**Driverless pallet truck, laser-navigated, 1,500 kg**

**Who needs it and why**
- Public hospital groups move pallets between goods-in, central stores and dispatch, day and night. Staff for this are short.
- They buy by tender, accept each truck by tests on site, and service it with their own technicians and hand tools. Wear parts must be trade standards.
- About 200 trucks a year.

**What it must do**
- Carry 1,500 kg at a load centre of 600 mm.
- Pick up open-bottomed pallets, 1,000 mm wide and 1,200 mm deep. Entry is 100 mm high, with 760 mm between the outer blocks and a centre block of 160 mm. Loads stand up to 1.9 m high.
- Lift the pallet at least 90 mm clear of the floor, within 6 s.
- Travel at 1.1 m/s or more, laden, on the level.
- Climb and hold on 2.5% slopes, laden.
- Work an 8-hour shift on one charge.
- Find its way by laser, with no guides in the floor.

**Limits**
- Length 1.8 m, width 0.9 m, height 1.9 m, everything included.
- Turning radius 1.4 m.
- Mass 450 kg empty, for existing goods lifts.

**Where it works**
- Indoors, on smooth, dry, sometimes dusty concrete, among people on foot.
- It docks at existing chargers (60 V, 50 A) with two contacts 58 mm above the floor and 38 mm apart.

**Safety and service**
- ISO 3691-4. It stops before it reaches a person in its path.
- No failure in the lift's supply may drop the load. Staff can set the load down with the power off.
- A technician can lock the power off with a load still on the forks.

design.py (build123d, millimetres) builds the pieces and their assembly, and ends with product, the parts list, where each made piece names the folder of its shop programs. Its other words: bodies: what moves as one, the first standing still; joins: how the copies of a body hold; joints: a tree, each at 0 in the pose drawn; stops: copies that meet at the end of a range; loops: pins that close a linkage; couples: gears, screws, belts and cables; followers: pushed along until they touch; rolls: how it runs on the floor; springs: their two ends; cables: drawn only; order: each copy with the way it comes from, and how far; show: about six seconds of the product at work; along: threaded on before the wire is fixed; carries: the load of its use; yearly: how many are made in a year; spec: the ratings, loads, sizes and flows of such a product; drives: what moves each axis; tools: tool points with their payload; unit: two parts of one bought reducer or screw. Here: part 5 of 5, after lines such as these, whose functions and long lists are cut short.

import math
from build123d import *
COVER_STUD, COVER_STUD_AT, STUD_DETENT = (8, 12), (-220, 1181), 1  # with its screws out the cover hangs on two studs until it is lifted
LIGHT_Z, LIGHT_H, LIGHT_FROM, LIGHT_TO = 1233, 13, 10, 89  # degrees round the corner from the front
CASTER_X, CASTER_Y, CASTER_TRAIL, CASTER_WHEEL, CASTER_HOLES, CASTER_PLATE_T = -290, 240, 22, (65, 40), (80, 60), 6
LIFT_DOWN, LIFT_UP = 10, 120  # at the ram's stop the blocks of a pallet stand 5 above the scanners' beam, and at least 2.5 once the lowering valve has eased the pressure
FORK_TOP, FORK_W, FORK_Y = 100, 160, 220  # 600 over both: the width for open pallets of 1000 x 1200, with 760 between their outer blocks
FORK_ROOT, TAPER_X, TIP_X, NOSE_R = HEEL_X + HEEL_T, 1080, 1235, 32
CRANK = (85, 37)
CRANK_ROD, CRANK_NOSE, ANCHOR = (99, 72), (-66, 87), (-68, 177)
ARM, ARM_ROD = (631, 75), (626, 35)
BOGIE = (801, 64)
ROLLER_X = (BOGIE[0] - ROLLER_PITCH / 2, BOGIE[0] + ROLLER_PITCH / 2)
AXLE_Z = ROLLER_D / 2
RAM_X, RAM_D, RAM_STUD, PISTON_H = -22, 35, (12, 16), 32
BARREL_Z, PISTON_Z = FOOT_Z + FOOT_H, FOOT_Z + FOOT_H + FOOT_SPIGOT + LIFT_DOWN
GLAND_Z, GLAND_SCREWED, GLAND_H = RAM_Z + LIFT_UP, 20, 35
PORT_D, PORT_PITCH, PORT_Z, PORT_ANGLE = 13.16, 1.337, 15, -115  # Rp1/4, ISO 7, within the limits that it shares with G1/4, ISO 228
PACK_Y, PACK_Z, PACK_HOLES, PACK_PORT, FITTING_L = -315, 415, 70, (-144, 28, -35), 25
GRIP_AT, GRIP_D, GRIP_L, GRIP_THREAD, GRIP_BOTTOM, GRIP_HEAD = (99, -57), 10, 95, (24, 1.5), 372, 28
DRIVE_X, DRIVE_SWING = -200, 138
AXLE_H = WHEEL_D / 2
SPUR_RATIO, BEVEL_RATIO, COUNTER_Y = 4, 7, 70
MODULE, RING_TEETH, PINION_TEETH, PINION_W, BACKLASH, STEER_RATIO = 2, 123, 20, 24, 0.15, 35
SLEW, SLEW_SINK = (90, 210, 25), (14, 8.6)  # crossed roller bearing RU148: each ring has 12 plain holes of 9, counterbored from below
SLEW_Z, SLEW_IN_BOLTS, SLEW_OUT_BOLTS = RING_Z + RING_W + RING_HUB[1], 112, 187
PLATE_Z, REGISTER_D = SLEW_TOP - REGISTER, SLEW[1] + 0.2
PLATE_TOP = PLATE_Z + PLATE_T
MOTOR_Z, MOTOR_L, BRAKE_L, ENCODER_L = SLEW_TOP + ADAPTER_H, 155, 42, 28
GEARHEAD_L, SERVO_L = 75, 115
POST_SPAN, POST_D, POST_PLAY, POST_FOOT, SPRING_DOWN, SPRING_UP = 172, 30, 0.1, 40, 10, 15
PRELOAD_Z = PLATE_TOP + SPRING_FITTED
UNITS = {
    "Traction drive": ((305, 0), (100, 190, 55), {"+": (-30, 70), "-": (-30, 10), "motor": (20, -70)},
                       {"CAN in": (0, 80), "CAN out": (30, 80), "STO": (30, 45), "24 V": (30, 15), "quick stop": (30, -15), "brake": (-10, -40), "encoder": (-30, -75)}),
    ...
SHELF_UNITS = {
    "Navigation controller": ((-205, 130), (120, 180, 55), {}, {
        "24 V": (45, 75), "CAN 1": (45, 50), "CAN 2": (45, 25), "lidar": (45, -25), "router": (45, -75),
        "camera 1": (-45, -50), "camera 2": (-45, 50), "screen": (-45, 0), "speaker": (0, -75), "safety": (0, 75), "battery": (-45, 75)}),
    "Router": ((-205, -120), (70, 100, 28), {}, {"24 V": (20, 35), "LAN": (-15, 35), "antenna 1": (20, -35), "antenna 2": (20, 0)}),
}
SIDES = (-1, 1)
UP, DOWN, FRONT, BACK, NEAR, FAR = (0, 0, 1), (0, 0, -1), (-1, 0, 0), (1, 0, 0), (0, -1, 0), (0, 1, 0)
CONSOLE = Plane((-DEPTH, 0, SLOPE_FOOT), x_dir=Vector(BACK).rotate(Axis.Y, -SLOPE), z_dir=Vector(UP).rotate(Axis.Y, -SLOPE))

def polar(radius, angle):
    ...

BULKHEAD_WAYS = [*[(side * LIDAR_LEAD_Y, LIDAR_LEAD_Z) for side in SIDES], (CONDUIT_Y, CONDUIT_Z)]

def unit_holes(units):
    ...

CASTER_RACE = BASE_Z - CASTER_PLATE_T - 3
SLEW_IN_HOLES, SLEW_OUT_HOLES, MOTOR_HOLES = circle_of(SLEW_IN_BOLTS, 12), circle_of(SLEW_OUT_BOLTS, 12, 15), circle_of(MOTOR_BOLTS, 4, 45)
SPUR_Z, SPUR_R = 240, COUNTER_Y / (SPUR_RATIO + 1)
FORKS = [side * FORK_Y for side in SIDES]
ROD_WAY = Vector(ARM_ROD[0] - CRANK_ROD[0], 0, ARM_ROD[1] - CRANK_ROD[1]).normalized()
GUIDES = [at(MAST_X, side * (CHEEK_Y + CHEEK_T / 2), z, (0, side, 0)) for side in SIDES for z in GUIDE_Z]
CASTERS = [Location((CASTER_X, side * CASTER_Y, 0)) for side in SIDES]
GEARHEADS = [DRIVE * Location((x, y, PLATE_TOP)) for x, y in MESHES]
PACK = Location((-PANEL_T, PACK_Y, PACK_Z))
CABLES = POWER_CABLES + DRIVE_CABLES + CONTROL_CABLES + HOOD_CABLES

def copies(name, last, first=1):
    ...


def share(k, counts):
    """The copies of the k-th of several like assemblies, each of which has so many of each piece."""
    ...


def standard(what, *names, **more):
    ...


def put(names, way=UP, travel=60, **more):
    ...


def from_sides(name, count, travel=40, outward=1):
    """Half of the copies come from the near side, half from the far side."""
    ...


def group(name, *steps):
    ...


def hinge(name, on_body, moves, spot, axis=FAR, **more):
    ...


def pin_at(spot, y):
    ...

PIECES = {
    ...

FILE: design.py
    **standard("ISO4762 M3x5", "Camera screw, thread lock"), **standard("ISO4762 M3x8", "Board screw", "Vent screw"), **standard("ISO7089 M3", "Vent washer"),
    **standard("ISO4762 M4x10", "Scanner screw"), **standard("ISO4762 M4x12", "Hood socket screw"), **standard("ISO4026 M5x8", "Levelling screw, thread lock"),
    **standard("ISO4762 M4x8", "Unit screw", "Shelf unit screw", "Isolator screw", "Lidar screw", "Sensor box screw", "Charging block screw"),
    **standard("ISO4762 M5x8", "Isolator bracket screw, thread lock"), **standard("ISO4762 M5x12", "Pinion screw, thread lock", "Crank keeper screw", "Anchor keeper screw"), **standard("ISO4762 M5x20", "Gearhead screw"),
    **standard("ISO4762 M6x12", "Tray screw, thread lock", "Scanner bracket screw, thread lock"), **standard("ISO4762 M6x16", "Strap screw, thread lock"), **standard("ISO4762 M6x20", "Housing screw"), **standard("ISO4762 M6x25", "Guard post screw", "Plate screw"),
    **standard("ISO7380 M8x16", "Power pack screw, thread lock"), **standard("ISO4762 M8x25", "Motor screw", "Bridge screw"), **standard("ISO4762 M8x30", "Bearing screw"), **standard("ISO4762 M8x80", "Stack screw"),
    **standard("ISO4762 M8x16", "Caster screw, thread lock"), **standard("ISO4762 M12x25", "Wheel screw"), **standard("ISO7089 M8", "Bridge washer"), **standard("ISO7089 M16", "Post washer"),
    **standard("ISO4032 M4", "Hood plug nut, thread lock"), **standard("ISO4035 M6", "Antenna nut"), **standard("ISO4032 M16", "Post nut"), **standard("ISO4032 M20", "Guide roller nut"),
    **standard("ISO4035 M20", "Preload lock nut"), **standard("ISO4035 M24x2", "Rod lock nut"), **standard("ISO4035 M24x1.5", "Head lock nut"),
    **standard("ISO4035 M12x1", "Zero switch nut", "Tip sensor nut", "Pallet sensor nut", "Lift switch nut"),
}

BODIES = {
    "chassis": ["Base plate-1"],
    "drive carrier": share(0, {"Drive plate": 1, "Guide housing": 2, "Guide bush": 4, "Housing screw": 8, "Slewing bearing outer ring": 1, "Bearing screw": len(SLEW_OUT_HOLES), "Steering stop pin": 2,
                               "Steering gearhead": 1, "Steering motor stator": 1, "Steering encoder": 1, "Gearhead screw": 8, "Steering zero switch": 1, "Zero switch nut": 1}),
    "steering head": ["Steering stop pin-3", *share(0, {"Gearbox housing": 1, "Steering ring gear": 1, "Slewing bearing inner ring": 1, "Motor adapter": 1, "Stack screw": len(SLEW_IN_HOLES),
                                                        "Traction motor stator": 1, "Traction brake": 1, "Traction encoder": 1, "Motor screw": 4})],
    "drive wheel": share(0, {"Gearbox output flange": 1, "Drive wheel": 1, "Drive tyre": 1, "Wheel screw": 5}),
    "countershaft": ["Gearbox countershaft-1"],
    "traction rotor": ["Traction motor rotor-1", "Gearbox input shaft-1"],
    "steering pinion": ["Steering output shaft-1", "Steering pinion-1", "Pinion washer-1", "Pinion screw, thread lock-1"],
    "encoder pinion": ["Steering encoder shaft-1", "Steering pinion-2", "Pinion washer-2", "Pinion screw, thread lock-2"],
    "steering rotor": ["Steering motor rotor-1"],
    "grip plunger": ["Grip plunger-1"],
    "fork frame": ["Ball washer-2", "Conical seat-2"] + share(0, {"Heel plate": 1, "Fork": 2, "Tip plate": 2, "Tip rim": 2, "Sensor tab": 2, "Crank lug": 4, "Pivot block": 4, "Carriage cheek": 2, "Yoke": 1, "Load stop": 2,
                            "Heel cover": 2, "Heel cover screw, thread lock": 4, "Guard post": 2, "Guard post screw": 4, "Load guard": 1, "Guard screw": 4, "Guide roller stud": 4, "Guide roller nut": 4,
                            "Guard nut": 4, "Wire clip": 8,
                            "Fork tip sensor": 2, "Tip sensor nut": 2, "Pallet sensor": 2, "Pallet sensor nut": 2, "Sensor box": 1, "Sensor box screw": 2, "Cylinder ram": 1, "Ram shim": 1, "Ram screw": 1,
                            "Piston": 1, "Piston seal": 1, "Wear strip": 1,
                            "Crank pin": 2, "Keeper plate": 2, "Crank keeper screw": 4, "Arm pin": 2}),
}
JOINTS = [
    {"name": "suspension", "type": "slide", "on": "chassis", "moves": "drive carrier", "at": [DRIVE_X, POST_SPAN, PLATE_Z], "axis": list(UP), "range": [-SPRING_DOWN, SPRING_UP]},
    {"name": "grip plunger", "type": "slide", "on": "chassis", "moves": "grip plunger", "at": [DRIVE_X + GRIP_AT[0], GRIP_AT[1], GRIP_BOTTOM], "axis": list(UP), "range": [-SPRING_DOWN, SPRING_UP]},
    hinge("steering", "drive carrier", "steering head", (DRIVE_X, 0, SLEW_Z + SLEW[2] / 2), UP, range=[-90, 90]),
    hinge("traction", "steering head", "drive wheel", (DRIVE_X, 0, AXLE_H)),
    hinge("countershaft", "steering head", "countershaft", (DRIVE_X, COUNTER_Y, SPUR_Z), UP),
    hinge("traction rotor", "steering head", "traction rotor", (DRIVE_X, 0, MOTOR_Z), UP),
    hinge("steering pinion", "drive carrier", "steering pinion", GEARHEADS[0].position, UP),
    hinge("encoder pinion", "drive carrier", "encoder pinion", GEARHEADS[1].position, UP),
    hinge("steering rotor", "drive carrier", "steering rotor", GEARHEADS[0].position + (0, 0, GEARHEAD_L), UP),
    {"name": "lift", "type": "slide", "on": "chassis", "moves": "fork frame", "at": [RAM_X, 0, GLAND_Z], "axis": list(UP), "range": [-LIFT_DOWN, LIFT_UP]},
]
WELDS = [
    *[("Base plate-1", copy) for copy in ["Cross bar-1", "Skirt-1", "Near rear panel-1", "Far rear panel-1", *share(0, {"Mast channel": 2, "Cover tab": 2})]],
    *[("Heel plate-1", copy) for copy in share(0, {"Fork": 2, "Crank lug": 4, "Carriage cheek": 2, "Yoke": 1, "Load stop": 2})],
    *[("Front cover-1", copy) for copy in copies("Cover stud", 2)], ("Hood-1", "Console-1"), ("Cylinder foot-1", "Cylinder barrel-1"), ("Isolator bracket-1", "Isolator collar-1"),
]
PRESSED = [("Drive plate-1", "Steering stop pin-1"), ("Drive plate-1", "Steering stop pin-2"), ("Steering ring gear-1", "Steering stop pin-3"),
           *[(sheet, copy) for sheet, name, count in (("Electrical plate-1", "Board standoff", 4), ("Camera rail-1", "Camera rail nut", 2), ("Camera rail-1", "Hood plug stud", 2),
                                                     ("Load guard-1", "Guard nut", 4), ("Bulkhead-1", "Bulkhead nut", 2))
             for copy in copies(name, count)]]
# Each hose is crimped to two swivel nuts, which are drawn as part of what they screw to
OTHER_JOINS = [["Safety edge-1", "Bumper rail-1", "snap"], *[["Hydraulic hose-1", copy, "crimp"] for copy in ("Hose fitting-1", "Hydraulic power pack-1")],
               *[["Grip hose-1", copy, "crimp"] for copy in ("Grip cylinder-1", "Hydraulic power pack-1")],
               *[[copy, "Hood-1", "glue"] for copy in copies("Light strip", 2)], ["Battery pad-1", "Battery strap-1", "glue"], ["Valve flap-1", "Hood-1", "snap"]]
LOOPS, WHEELS, LINKAGES = [], [["traction", "Drive tyre-1"]], []
for k, (name, y) in enumerate(zip(("near", "far"), FORKS)):
    one = lambda piece: f"{piece}-{k + 1}"
    two = lambda piece: share(k, {piece: 2})
    panel, shelf = f"{name.title()} rear panel-1", f"{name.title()} shelf-1"
    WELDS += [(one("Mast channel"), copy) for copy in (panel, one("Bridge lug"), one("Anchor plate"), shelf, "Top shelf-1", "Bulkhead-1")]
    WELDS += [(panel, shelf), (panel, "Top shelf-1"), (panel, one("Cover stay")), (one("Carriage cheek"), "Yoke-1")]
    WELDS += [(one("Anchor plate"), copy) for copy in two("Anchor lug")]
    WELDS += [(one("Fork"), copy) for copy in [one("Tip plate"), one("Tip rim"), *two("Crank lug"), *two("Pivot block")]] + [(one("Tip plate"), one("Tip rim")), (one("Tip plate"), one("Sensor tab"))]
    WELDS += [(one("Arm tube"), copy) for copy in two("Arm plate")] + [(one("Crank hub"), copy) for copy in two("Crank plate")]
    OTHER_JOINS += [[clip, one("Fork"), "glue"] for clip in share(k, {"Wire clip": 4})]
    hood_seats, cover_seats = (shelf, "Top shelf-1", "Top shelf-1"), (shelf, "Top shelf-1", one("Cover stay"), one("Cover tab"))
    OTHER_JOINS += [[*pair, "glue"] for pair in zip([*share(k, {"Hood spacer": 3, "Cover spacer": 3}), f"Cover spacer-{k + 7}"], hood_seats + cover_seats)]
    PRESSED += [(shelf, nut) for nut in share(k, {"Shelf nut": 3})]
    PRESSED += [(two("Crank plate")[1], pin) for pin in two("Link pin")] + [(two(plate)[1], one(pin)) for plate, pin in (("Arm plate", "Head pin"), ("Bogie plate", "Bogie pin"), ("Pivot block", "Arm pin"))]
    PRESSED += [(one("Rod eye"), one("Eye bush")), *zip(two("Crank plate"), two("Crank bush")), *zip(two("Arm plate"), two("Bogie bush"))]
    PRESSED += [(one(seat), copy) for seat, lining in (("Anchor link", "Link bush"), ("Rod head", "Head bush"), ("Arm tube", "Arm bush"), ("Guide housing", "Guide bush")) for copy in two(lining)]
    BODIES |= {
        f"{name} crank": share(k, {"Crank plate": 2, "Crank hub": 1, "Crank bush": 2, "Link pin": 2}),
        f"{name} link": share(k, {"Anchor link": 1, "Link bush": 2}),
        f"{name} rod": share(k, {"Pull rod": 1, "Rod eye": 1, "Eye bush": 1, "Rod lock nut": 1, "Rod head": 1, "Head lock nut": 1, "Head bush": 2}),
        f"{name} arm": share(k, {"Arm plate": 2, "Arm tube": 1, "Arm bush": 2, "Head pin": 1, "Bogie bush": 2}),
        f"{name} bogie": share(k, {"Bogie plate": 2, "Bogie pin": 1, "Roller axle": 2, "Axle circlip": 2, "Axle spacer": 4, "Roller sleeve": 2}),
        f"{name} caster": [one("Caster fork")], f"{name} caster wheel": [one("Caster wheel")],
    }
    JOINTS += [
        hinge(f"{name} crank", "fork frame", f"{name} crank", pin_at(CRANK, y)),
        hinge(f"{name} link", "chassis", f"{name} link", pin_at(ANCHOR, y)),
        hinge(f"{name} rod", f"{name} crank", f"{name} rod", pin_at(CRANK_ROD, y)),
        hinge(f"{name} arm", "fork frame", f"{name} arm", pin_at(ARM, y)),
        # In use the floor turns the bogie as its arm swings; by itself it rocks this far only with the forks raised and the truck jacked up
        hinge(f"{name} bogie", f"{name} arm", f"{name} bogie", pin_at(BOGIE, y), range=[-50, 5], holds_by="load", after={"lift": LIFT_UP}),
        hinge(f"{name} caster", "chassis", f"{name} caster", CASTERS[k].position + (0, 0, CASTER_RACE - 4), UP),
        hinge(f"{name} caster wheel", f"{name} caster", f"{name} caster wheel", CASTERS[k].position + (CASTER_TRAIL, 0, CASTER_WHEEL[0] / 2)),
    ]
    LOOPS += [{"between": [f"{name} link", f"{name} crank"], "at": pin_at(CRANK_NOSE, y), "axis": list(FAR)},
              {"between": [f"{name} rod", f"{name} arm"], "at": pin_at(ARM_ROD, y), "axis": list(FAR)}]
    WHEELS.append([f"{name} caster wheel", one("Caster wheel")])
    rollers = []
    for n, x in enumerate(ROLLER_X, 2 * k):
        roller, guide = f"load roller {n + 1}", f"guide roller {n + 1}"
        hub, tyre, sleeve, axle, clip = share(n, {"Roller hub": 1, "Roller tyre": 1, "Roller sleeve": 1, "Roller axle": 1, "Axle circlip": 1})
        BODIES |= {roller: [hub, tyre], guide: [f"Guide roller-{n + 1}"]}
        JOINTS += [hinge(roller, f"{name} bogie", roller, (x, y, AXLE_Z)), hinge(guide, "fork frame", guide, GUIDES[n].position + (0, SIDES[k] * 23, 0))]
        WHEELS.append([roller, tyre])
        OTHER_JOINS.append([clip, axle, "snap"])
        rollers.append([hub, tyre, sleeve])
    spacers = share(k, {"Axle spacer": 4})
    LINKAGES += [
        group(f"{name} rod", put(one("Pull rod")), put(one("Head lock nut"), ROD_WAY), put(one("Rod head"), ROD_WAY), put(two("Head bush")[0], NEAR, 40), put(two("Head bush")[1], FAR, 40),
              put(one("Rod lock nut"), -ROD_WAY), put(one("Rod eye"), -ROD_WAY), put(one("Eye bush"), FAR, 40)),
        group(f"{name} link", put(one("Anchor link")), put(two("Link bush"), FAR, 40)),
        group(f"{name} crank", put(one("Crank hub")), put(two("Crank plate")[0], NEAR), put(two("Crank plate")[1], FAR), put(two("Crank bush")[0], NEAR, 40), put(two("Crank bush")[1], FAR, 40)),
        # The bogie is stacked on its axles, which stand on their heads.
        group(f"{name} bogie", put(two("Bogie plate")[0]), put(two("Roller axle"), NEAR, 140), put(spacers[::2], FAR, 140), *[put(roller, FAR, 140) for roller in rollers],
              put(spacers[1::2], FAR, 40), put(two("Bogie plate")[1], FAR, 30), put(two("Axle circlip"), FAR, 20)),
        group(f"{name} linkage", put(one("Arm tube")), put(two("Arm plate")[0], NEAR), put(two("Arm plate")[1], FAR),
              *[put([two("Arm bush")[n], two("Bogie bush")[n]], way, 40) for n, way in enumerate((NEAR, FAR))], put(f"@{name} bogie", DOWN, 100), put(one("Bogie pin"), FAR, 140),
              put(f"@{name} rod", DOWN), put(one("Head pin"), FAR, 120), put(f"@{name} crank", FRONT, 80), put(f"@{name} link"), put(two("Link pin"), FAR, 70)),
        put(f"@{name} linkage", DOWN, 200), put(one("Arm pin"), FAR, 160), put(one("Crank pin"), FAR, 130), put(one("Keeper plate"), path=[[60, 0, 0], [0, 0, -70]]),
        put(two("Crank keeper screw"), NEAR), put(one("Anchor pin"), (0, SIDES[k], 0), 70), put(f"Keeper plate-{k + 3}", path=[[-24, 0, 0], [0, SIDES[k] * 150, 0]]),
        put(two("Anchor keeper screw"), (0, SIDES[k], 0), 30),
    ]

# Each weldment is welded and coated as a whole before anything is screwed or pressed to it, but for its clinch nuts.
ORDER = [
    put("Base plate-1"), put("Cross bar-1", DOWN), put("Skirt-1", FRONT, 400), put(copies("Mast pin", 4)), put(copies("Mast channel", 2)),
    *[group(f"anchor {k + 1}", put(f"Anchor plate-{k + 1}"), put(share(k, {"Anchor lug": 2}), DOWN)) for k in range(2)], put("@anchor 1", NEAR, 100), put("@anchor 2", FAR, 100),
    put(copies("Bridge lug", 2), FRONT), put(copies("Cover tab", 2)),
    group("bulkhead", put("Bulkhead-1"), put(copies("Bulkhead nut", 2), FRONT)), put("@bulkhead", FRONT),
    *[group(f"{name} shelf", put(f"{name.title()} shelf-1"), put(share(k, {"Shelf nut": 3}), DOWN)) for k, name in enumerate(("near", "far"))],
    put("@near shelf", NEAR, 100), put("@far shelf", FAR, 100), put("Top shelf-1", FRONT, 150), put(["Near rear panel-1", "Far rear panel-1"], BACK), put(copies("Cover stay", 2), FRONT),

    put("Bumper rail-1", FRONT, 400), *from_sides("Rail screw", 4), put(copies("Rail screw", 8, 5), FRONT), put("Safety edge-1", FRONT, 400),
    put(["Charging block-1", *copies("Charging contact", 2)], FRONT), put(copies("Charging block screw", 2), FRONT),
    *[put(share(k, {"Caster plate": 1, "Caster fork": 1, "Caster wheel": 1}), DOWN, 140) for k in range(2)], put(copies("Caster screw, thread lock", 8), DOWN, 100),
    group("gland", put("Cylinder gland-1"), put("Wiper seal-1", UP, 30), put("Breather-1", FAR, 20)),
    group("piston", put("Piston-1"), put("Piston seal-1", DOWN, 20), put("Wear strip-1", UP, 30), put("Cylinder ram-1")),
    group("cylinder", put("Cylinder foot-1"), put("Cylinder barrel-1"), put("@piston", UP, 200), put("@gland", UP, 100),
          *[put(copy, (*polar(1, PORT_ANGLE), 0)) for copy in ("Hose burst valve-1", "Hose fitting-1")]),
    put("Ball washer-1"), put("Conical seat-1"), put("@cylinder", path=[[0, 0, 20], [150, 0, 0]]), put(copies("Cylinder screw", 2), DOWN), put("Ball washer-2"), put("Conical seat-2"),

    group("bearing plate", put("Drive plate-1"), put(["Slewing bearing outer ring-1", "Slewing bearing inner ring-1"], DOWN), put(copies("Bearing screw", len(SLEW_OUT_HOLES)), DOWN), put(copies("Steering stop pin", 2)),
          put(copies("Guide housing", 2), DOWN, 100), put(copies("Housing screw", 8), DOWN), put(["Guide bush-1", "Guide bush-3"], DOWN), put(["Guide bush-2", "Guide bush-4"])),
    *[group(name, put(parts), put(f"Steering pinion-{k + 1}", DOWN), put(f"Pinion washer-{k + 1}", DOWN), put(f"Pinion screw, thread lock-{k + 1}", DOWN)) for k, (name, parts) in enumerate((
        ("steering gear motor", share(0, {"Steering gearhead": 1, "Steering output shaft": 1, "Steering motor stator": 1, "Steering motor rotor": 1})),
        ("steering encoder", ["Steering encoder-1", "Steering encoder shaft-1"])))],
    group("drive unit", put(["Gearbox housing-1", "Gearbox input shaft-1", "Gearbox countershaft-1", "Gearbox output flange-1"]), put(["Drive wheel-1", "Drive tyre-1"], NEAR, 100),
          put(copies("Wheel screw", 5), NEAR), put("Steering ring gear-1", UP, 90), put("Steering stop pin-3"), put("@bearing plate", UP, 220), put("Motor adapter-1"), put(copies("Stack screw", len(SLEW_IN_HOLES)), UP, 110),
          put(["Traction motor stator-1", "Traction motor rotor-1", "Traction brake-1", "Traction encoder-1"], UP, 80), put(copies("Motor screw", 4)),
          put("@steering gear motor", UP, 90), put("@steering encoder", UP, 90), put(copies("Gearhead screw", 8)), put("Steering zero switch-1"), put("Zero switch nut-1"),
          put(copies("Guide post", 2), DOWN, 380), *[put(copies(name, 2), UP, 160) for name in ("Suspension spring", "Preload nut", "Preload lock nut")],
          put("Post bridge-1", UP, 130), put(["Grip cylinder-1", "Grip plunger-1"], UP, 160)),
    put("@drive unit", path=[[0, 0, 105], [-400, 0, 0]]), put(copies("Post washer", 2), DOWN), put(copies("Post nut", 2), DOWN), put(copies("Bridge washer", 4)), put(copies("Bridge screw", 4)),

    group("guard", put("Load guard-1"), *from_sides("Guard nut", 4, outward=-1)),
    # Each fork is welded up and its pivots are reamed in line before it goes on the heel plate.
    *[group(f"fork {k + 1}", put(f"Fork-{k + 1}"), put(share(k, {"Crank lug": 2, "Pivot block": 2}), DOWN, 80), put(f"Tip plate-{k + 1}", BACK), put(f"Sensor tab-{k + 1}", DOWN), put(f"Tip rim-{k + 1}", DOWN))
      for k in range(2)],
    group("fork frame", put("Heel plate-1"), put("@fork 1", BACK), put("@fork 2", BACK), put(copies("Carriage cheek", 2), FRONT), put("Yoke-1", FRONT, 150), put(copies("Load stop", 2), BACK),
          *from_sides("Heel cover", 2), *from_sides("Heel cover screw, thread lock", 4), put(copies("Guard post", 2), BACK), put(copies("Guard post screw", 4), FRONT), put("@guard", BACK), *from_sides("Guard screw", 4),
          *[put(share(n, {"Guide roller stud": 1, "Guide roller": 1}), (0, SIDES[n // 2], 0)) for n in range(4)], *from_sides("Guide roller nut", 4, outward=-1),
          put(copies("Wire clip", 8), DOWN), put(copies("Fork tip sensor", 2), path=[[-40, 0, 0], [0, 0, -50]]), put(copies("Tip sensor nut", 2), path=[[-25, 0, 0], [0, 0, -50]]),
          put(copies("Pallet sensor", 2), FRONT), put(copies("Pallet sensor nut", 2), FRONT), put("Sensor box-1", FRONT), put(copies("Sensor box screw", 2), FRONT)),
    put("@fork frame", UP, 1420), put("Ram shim-1"), put("Ram screw-1"), *LINKAGES,
    put("Hydraulic power pack-1", NEAR, 150), put(copies("Power pack screw, thread lock", 2), BACK), put(["Hydraulic hose-1", "Grip hose-1"], in_place="threaded"),

    *[group(f"scanner {k + 1}", put(f"Scanner bracket-{k + 1}"), put(share(k, {"Levelling screw, thread lock": 3})), put(f"Safety scanner-{k + 1}", DOWN), put(share(k, {"Scanner screw": 4}))) for k in range(2)],
    put("@scanner 1", UP, 80), put("@scanner 2", UP, 80),
    *[put(share(k, {"Scanner bracket screw, thread lock": 2}), path=[[0, 0, 120], [0, side * 160, 0]]) for k, side in enumerate(SIDES)],
    group("isolator", put("Isolator bracket-1"), put("Isolator collar-1", FAR), put("Isolator-1", NEAR), put(copies("Isolator screw", 2), NEAR)), put("@isolator", FRONT), put(copies("Isolator bracket screw, thread lock", 2), FRONT),
    put(copies("Lift limit switch", 2), FRONT), put(copies("Lift switch nut", 2), FRONT),
    put([f"{side} {plate} grommet-1" for side in ("Near", "Far") for plate in ("shelf", "base")], UP, 25),
    put([*copies("Bulkhead grommet", len(BULKHEAD_WAYS)), "Skirt grommet-1"], FRONT, 30), put("Lidar bracket-1", BACK), put(copies("Lidar bracket screw, thread lock", 2), BACK), put("Navigation lidar-1"), put(copies("Lidar screw", 4)),
    group("electrical plate", put("Electrical plate-1"), put(copies("Board standoff", 4), BACK), put([f"{name}-1" for name in UNITS], FRONT), put(copies("Unit screw", len(unit_holes(UNITS))), FRONT),
          put("IO board-1", FRONT), put(copies("Board screw", 4), FRONT)),
    put(copies("Plate spacer", 4), FRONT), put("@electrical plate", FRONT, 250), put(copies("Plate screw", 4), FRONT),
    put([f"{name}-1" for name in SHELF_UNITS]), put(copies("Shelf unit screw", len(unit_holes(SHELF_UNITS)))), put("Speaker-1", FAR), put("Fan-1", NEAR),
    *from_sides("Vent washer", 8, outward=-1), *from_sides("Vent screw", 8, outward=-1),
    group("strap", put("Battery strap-1"), put("Battery pad-1", DOWN)),
    group("battery", put("Battery tray-1"), put("Battery-1"), put("@strap", UP, 270)), put("@battery", FRONT, 200), put(share(0, {"Tray screw, thread lock": 4, "Strap screw, thread lock": 2})),

    group("camera rail", put("Camera rail-1"), put(copies("Camera rail nut", 2), BACK), put(copies("Hood plug stud", 2), FRONT), put(copies("Depth camera", 2), FRONT),
          put(copies("Camera screw, thread lock", 4), BACK), put("Hood plug-1", BACK), put(copies("Hood plug nut, thread lock", 2), BACK)),
    group("hood", put("Hood-1"), put("Console-1"), *[put(f"Light strip-{k + 1}", (*polar(1, -side * (LIGHT_FROM + LIGHT_TO) / 2), 0)) for k, side in enumerate(SIDES)],
          put("@camera rail", BACK), put(copies("Camera rail screw, thread lock", 2), FRONT), put(["Touch screen-1", "Screen glass-1"], CONSOLE.z_dir), put(copies("Screen screw", 4), -CONSOLE.z_dir, 20),
          put([*copies("Emergency stop button", 2), "Start button-1", "Reset button-1"], CONSOLE.z_dir), put(share(0, {"Stop contact block": 2, "Button contact block": 2}), -CONSOLE.z_dir, 20),
          put(copies("Antenna", 2)), put(copies("Antenna nut", 2), DOWN, 20), put("Valve flap-1", NEAR, 40)),
    *from_sides("Hood spacer", 6), *from_sides("Cover spacer", 6), put(copies("Cover spacer", 8, 7), FRONT),
    put("@hood", FRONT, 400), *from_sides("Hood screw, thread lock", 6), put("Hood socket-1", DOWN, 30), put(copies("Hood socket screw", 2), DOWN),
    group("front cover", put("Front cover-1"), *from_sides("Cover stud", 2, outward=-1)), put("@front cover", path=[[0, 0, STUD_DETENT + 0.2], [-220, 0, 0]]),
    *from_sides("Cover screw, thread lock", 6), put(copies("Cover screw, thread lock", 8, 7), FRONT),
]


def lifted(height, bogie):
    """The floor keeps the bogies level as the arms swing down."""
    return {"lift": height, "near bogie": bogie, "far bogie": bogie}


product = {
    "name": "Laser-navigated pallet forklift AGV",
    "yearly": 200,
    "pieces": PIECES,
    "bodies": BODIES,
    "joins": [[*pair, "weld"] for pair in WELDS] + [[*pair, "press"] for pair in PRESSED] + OTHER_JOINS,
    "joints": JOINTS,
    "loops": LOOPS,
    "stops": [
        {"joint": "lift", "at": -LIFT_DOWN, "between": ["Piston-1", "Cylinder foot-1"]},
        {"joint": "lift", "at": LIFT_UP, "between": ["Piston-1", "Cylinder gland-1"]},
        {"joint": "suspension", "at": -SPRING_DOWN, "between": ["Guide housing-1", "Guide post-1"]},
        {"joint": "suspension", "at": SPRING_UP, "between": ["Guide housing-1", "Preload nut-1"]},
    ],
    # The teeth inside the two bought gearboxes are left out
    "couples": [
        {"follows": "countershaft", "drive": "traction", "ratio": -BEVEL_RATIO, "between": ["Gearbox countershaft-1", "Gearbox output flange-1"], "unit": True},
        {"follows": "traction rotor", "drive": "countershaft", "ratio": -SPUR_RATIO, "between": ["Gearbox input shaft-1", "Gearbox countershaft-1"], "unit": True},
        {"follows": "steering pinion", "drive": "steering", "ratio": -RING_TEETH / PINION_TEETH, "between": ["Steering pinion-1", "Steering ring gear-1"]},
        {"follows": "encoder pinion", "drive": "steering", "ratio": -RING_TEETH / PINION_TEETH, "between": ["Steering pinion-2", "Steering ring gear-1"]},
        {"follows": "steering rotor", "drive": "steering pinion", "ratio": STEER_RATIO, "between": ["Steering motor rotor-1", "Steering output shaft-1"], "unit": True},
    ],
    "followers": [{"joint": "grip plunger", "between": ["Grip plunger-1", "Drive plate-1"], "toward": -1}],
    "springs": [{"copy": f"Suspension spring-{k + 1}", "from": ["drive carrier", [DRIVE_X, side * POST_SPAN, PLATE_TOP]], "to": ["chassis", [DRIVE_X, side * POST_SPAN, PRELOAD_Z]]} for k, side in enumerate(SIDES)],
    # Springs, drive unit and grip cylinder put 2.2 kN on the wheel empty and 2.8 laden, and leave the casters 1.0 and 1.2 kN (forks raised, load centre 600 from the guard).
    # Laden, the casters stay down to 0.8 m/s2; the rated torque gives 0.4, and the tyre slips at 0.75. Empty, the inner wheels stay down to 2.1 m/s2 sideways.
    # From 1 m/s it brakes in 250 empty, on a ramp of 2 m/s2; laden in 480 on a dry floor (0.6), 680 on a dusty one (0.4), and 1120 if that falls by 3%.
    # The fields are set for this last case, with 0.25 s until the brake bites after a failed ramp, a tenth for wear, 100 for the scanner and 150 for a foot:
    # 450 ahead of the bumper to 0.3 m/s, 900 to 0.6, 1800 to 1.0 and 2700 to full speed.
    # It climbs 3% laden down to a grip of 0.3, and its brake holds 9% on a dry floor.
    "drives": [
        {"joint": "traction", "by": ["Traction motor stator-1", "Traction motor rotor-1"], "rated": 125, "peak": 310, "speed": 643, "brake": True},
        {"joint": "steering", "by": ["Steering motor stator-1", "Steering motor rotor-1"], "rated": 230, "peak": 600, "speed": 84},
        {"joint": "lift", "by": ["Cylinder barrel-1", "Piston-1"], "rated": 19000, "peak": 23000, "speed": 25, "brake": True},
    ],
    "tools": [{"on": f"Fork-{k + 1}", "at": [FORK_ROOT + 600, y, FORK_TOP], "payload_kg": 750} for k, y in enumerate(FORKS)],
    "carries": [{"on": copies("Fork", 2), "newtons": 14715}],
    "rolls": {"along": list(BACK), "wheels": WHEELS, "driven_by": "traction"},
    # Rails
    #   51.2 V, 40 Ah: battery > fuse 100 A > isolator in the far side > main contactor 150 A > traction drive, fuse 30 A > pump contactor, fuse 20 A > steering drive;
    #     back over the return busbar. Leads of 10 mm2; 2.5 mm2 behind the 20 A fuse. The precharge relay fills the drives over 22 ohm before the contactor closes.
    #   51.2 V, 46 A charge: contact block > fuse 63 A > the battery's own switched charge port, dead off the charger; two leads of 10 mm2.
    #   24 V, 10 A: converter, fed from the isolator over a fuse of 10 A and 1.5 mm2 > terminal block > navigation controller, lidar, safety controller with its scanners,
    #     logic of both drives, IO board, router and screen; about 6 A drawn.
    #   24 V safe, 1.2 A: a contact of the safety controller > IO board > pump contactor and lowering valve.
    #   3.3 V, 0.6 A: converter on the IO board, for its controller and CAN. 5 V, 1 A: USB of the navigation controller, for the cameras.
    # Drives
    #   Traction motor, 38 A, 95 A peak: traction drive, orange cable of 11. Its encoder: the drive, green 6.
    #   Its brake, 24 V 0.7 A: the drive's brake output > both contacts of the brake relay > coil, orange 5. It lifts only while the drive and both safety channels allow it.
    #   Steering motor, 11 A, 30 A peak: steering drive, orange 7. Its encoder: the drive, green 6. Zero switch: the drive's 24 V sensor output and an input, grey 3.
    #   Absolute steering encoder: CAN 1, which runs navigation controller > traction drive > steering drive > encoder, green 5; the last lead also carries that 24 V.
    #   Pump motor, 22 A, 70 A at start: pump contactor 80 A, red and black 6. Contactor coil and lowering valve: outputs of the IO board, grey 4. Its thermal switch: an input there, grey 3.
    # Safety
    #   Two stop buttons (yellow 4), reset (yellow 3) and two scanners (yellow 6): inputs of the safety controller. Safety edge (yellow 3): its monitored 8k2 input.
    #   Safe speed and steering angle come from both encoders (yellow 5). By them it switches the scanners' fields, down to the docking field, and holds travel forks first, or steered past 30 degrees, to 0.3 m/s.
    #   A scanner trip opens the traction drive's quick-stop input (yellow 3), and the safety controller watches the ramp (SS1). At standstill, or as soon as the speed
    #     leaves the ramp, it takes the torque off (yellow 4) and drops the brake relay, whose feedback contacts it reads before each start (yellow 4); the contactor stays closed.
    #   A stop button or the edge does the same, then opens the main contactor, whose mirror contact reports back (yellow 3). Every trip cuts the safe 24 V (yellow 4): the pump stops, the valve shuts.
    # Signals
    #   IO board, on CAN 2: start and both lift limit switches in, both light strips and the fan out, grey 3 each.
    #   Fork tip and pallet sensors (grey 3) > sensor box on the carriage > slack black cable of 7 > IO board.
    #   Navigation controller: lidar (green 6); screen, router, battery CAN, and safety controller with the scanners' contours (green 5); cameras (black 4); speaker (grey 3). Router: both antennas, black 3.
    #   The leads of screen, buttons, cameras, lights and antennas all pass the hood plug.
    "cables": CABLES,
    "order": ORDER,
    "show": [
        {"move": {**lifted(-LIFT_DOWN, 3.4), "traction": 300}, "seconds": 1.5},
        {"move": lifted(50, -17.2), "seconds": 0.8, "steady": True},
        {"move": lifted(97, -35.7), "seconds": 0.5, "steady": True},
        {"move": lifted(LIFT_UP, -46.6), "seconds": 0.3, "steady": True},
        {"move": {"traction": 0}, "seconds": 1.5},
        {"move": {"steering": 90}, "seconds": 0.8},
        {"move": {"steering": 0}, "seconds": 0.8},
        {"move": lifted(97, -35.7), "seconds": 0.2, "steady": True},
        {"move": lifted(50, -17.2), "seconds": 0.4, "steady": True},
        {"move": lifted(0, 0), "seconds": 0.5, "steady": True},
    ],
    "spec": {"grams": 400000,
             "volts": 51.2, "watts": 230, "run_hours": 8,  # watts: the mean draw over a shift
             "loads": [{"in": "Cylinder barrel-1", "bar": 120}],
             "flows": [{"of": "hydraulic oil", "bar": 120, "in": list(PACK.position + PACK_PORT + (0, 0, 20)), "out": [RAM_X, 0, PISTON_Z - LIFT_DOWN / 2], "bore": 5}]},
}
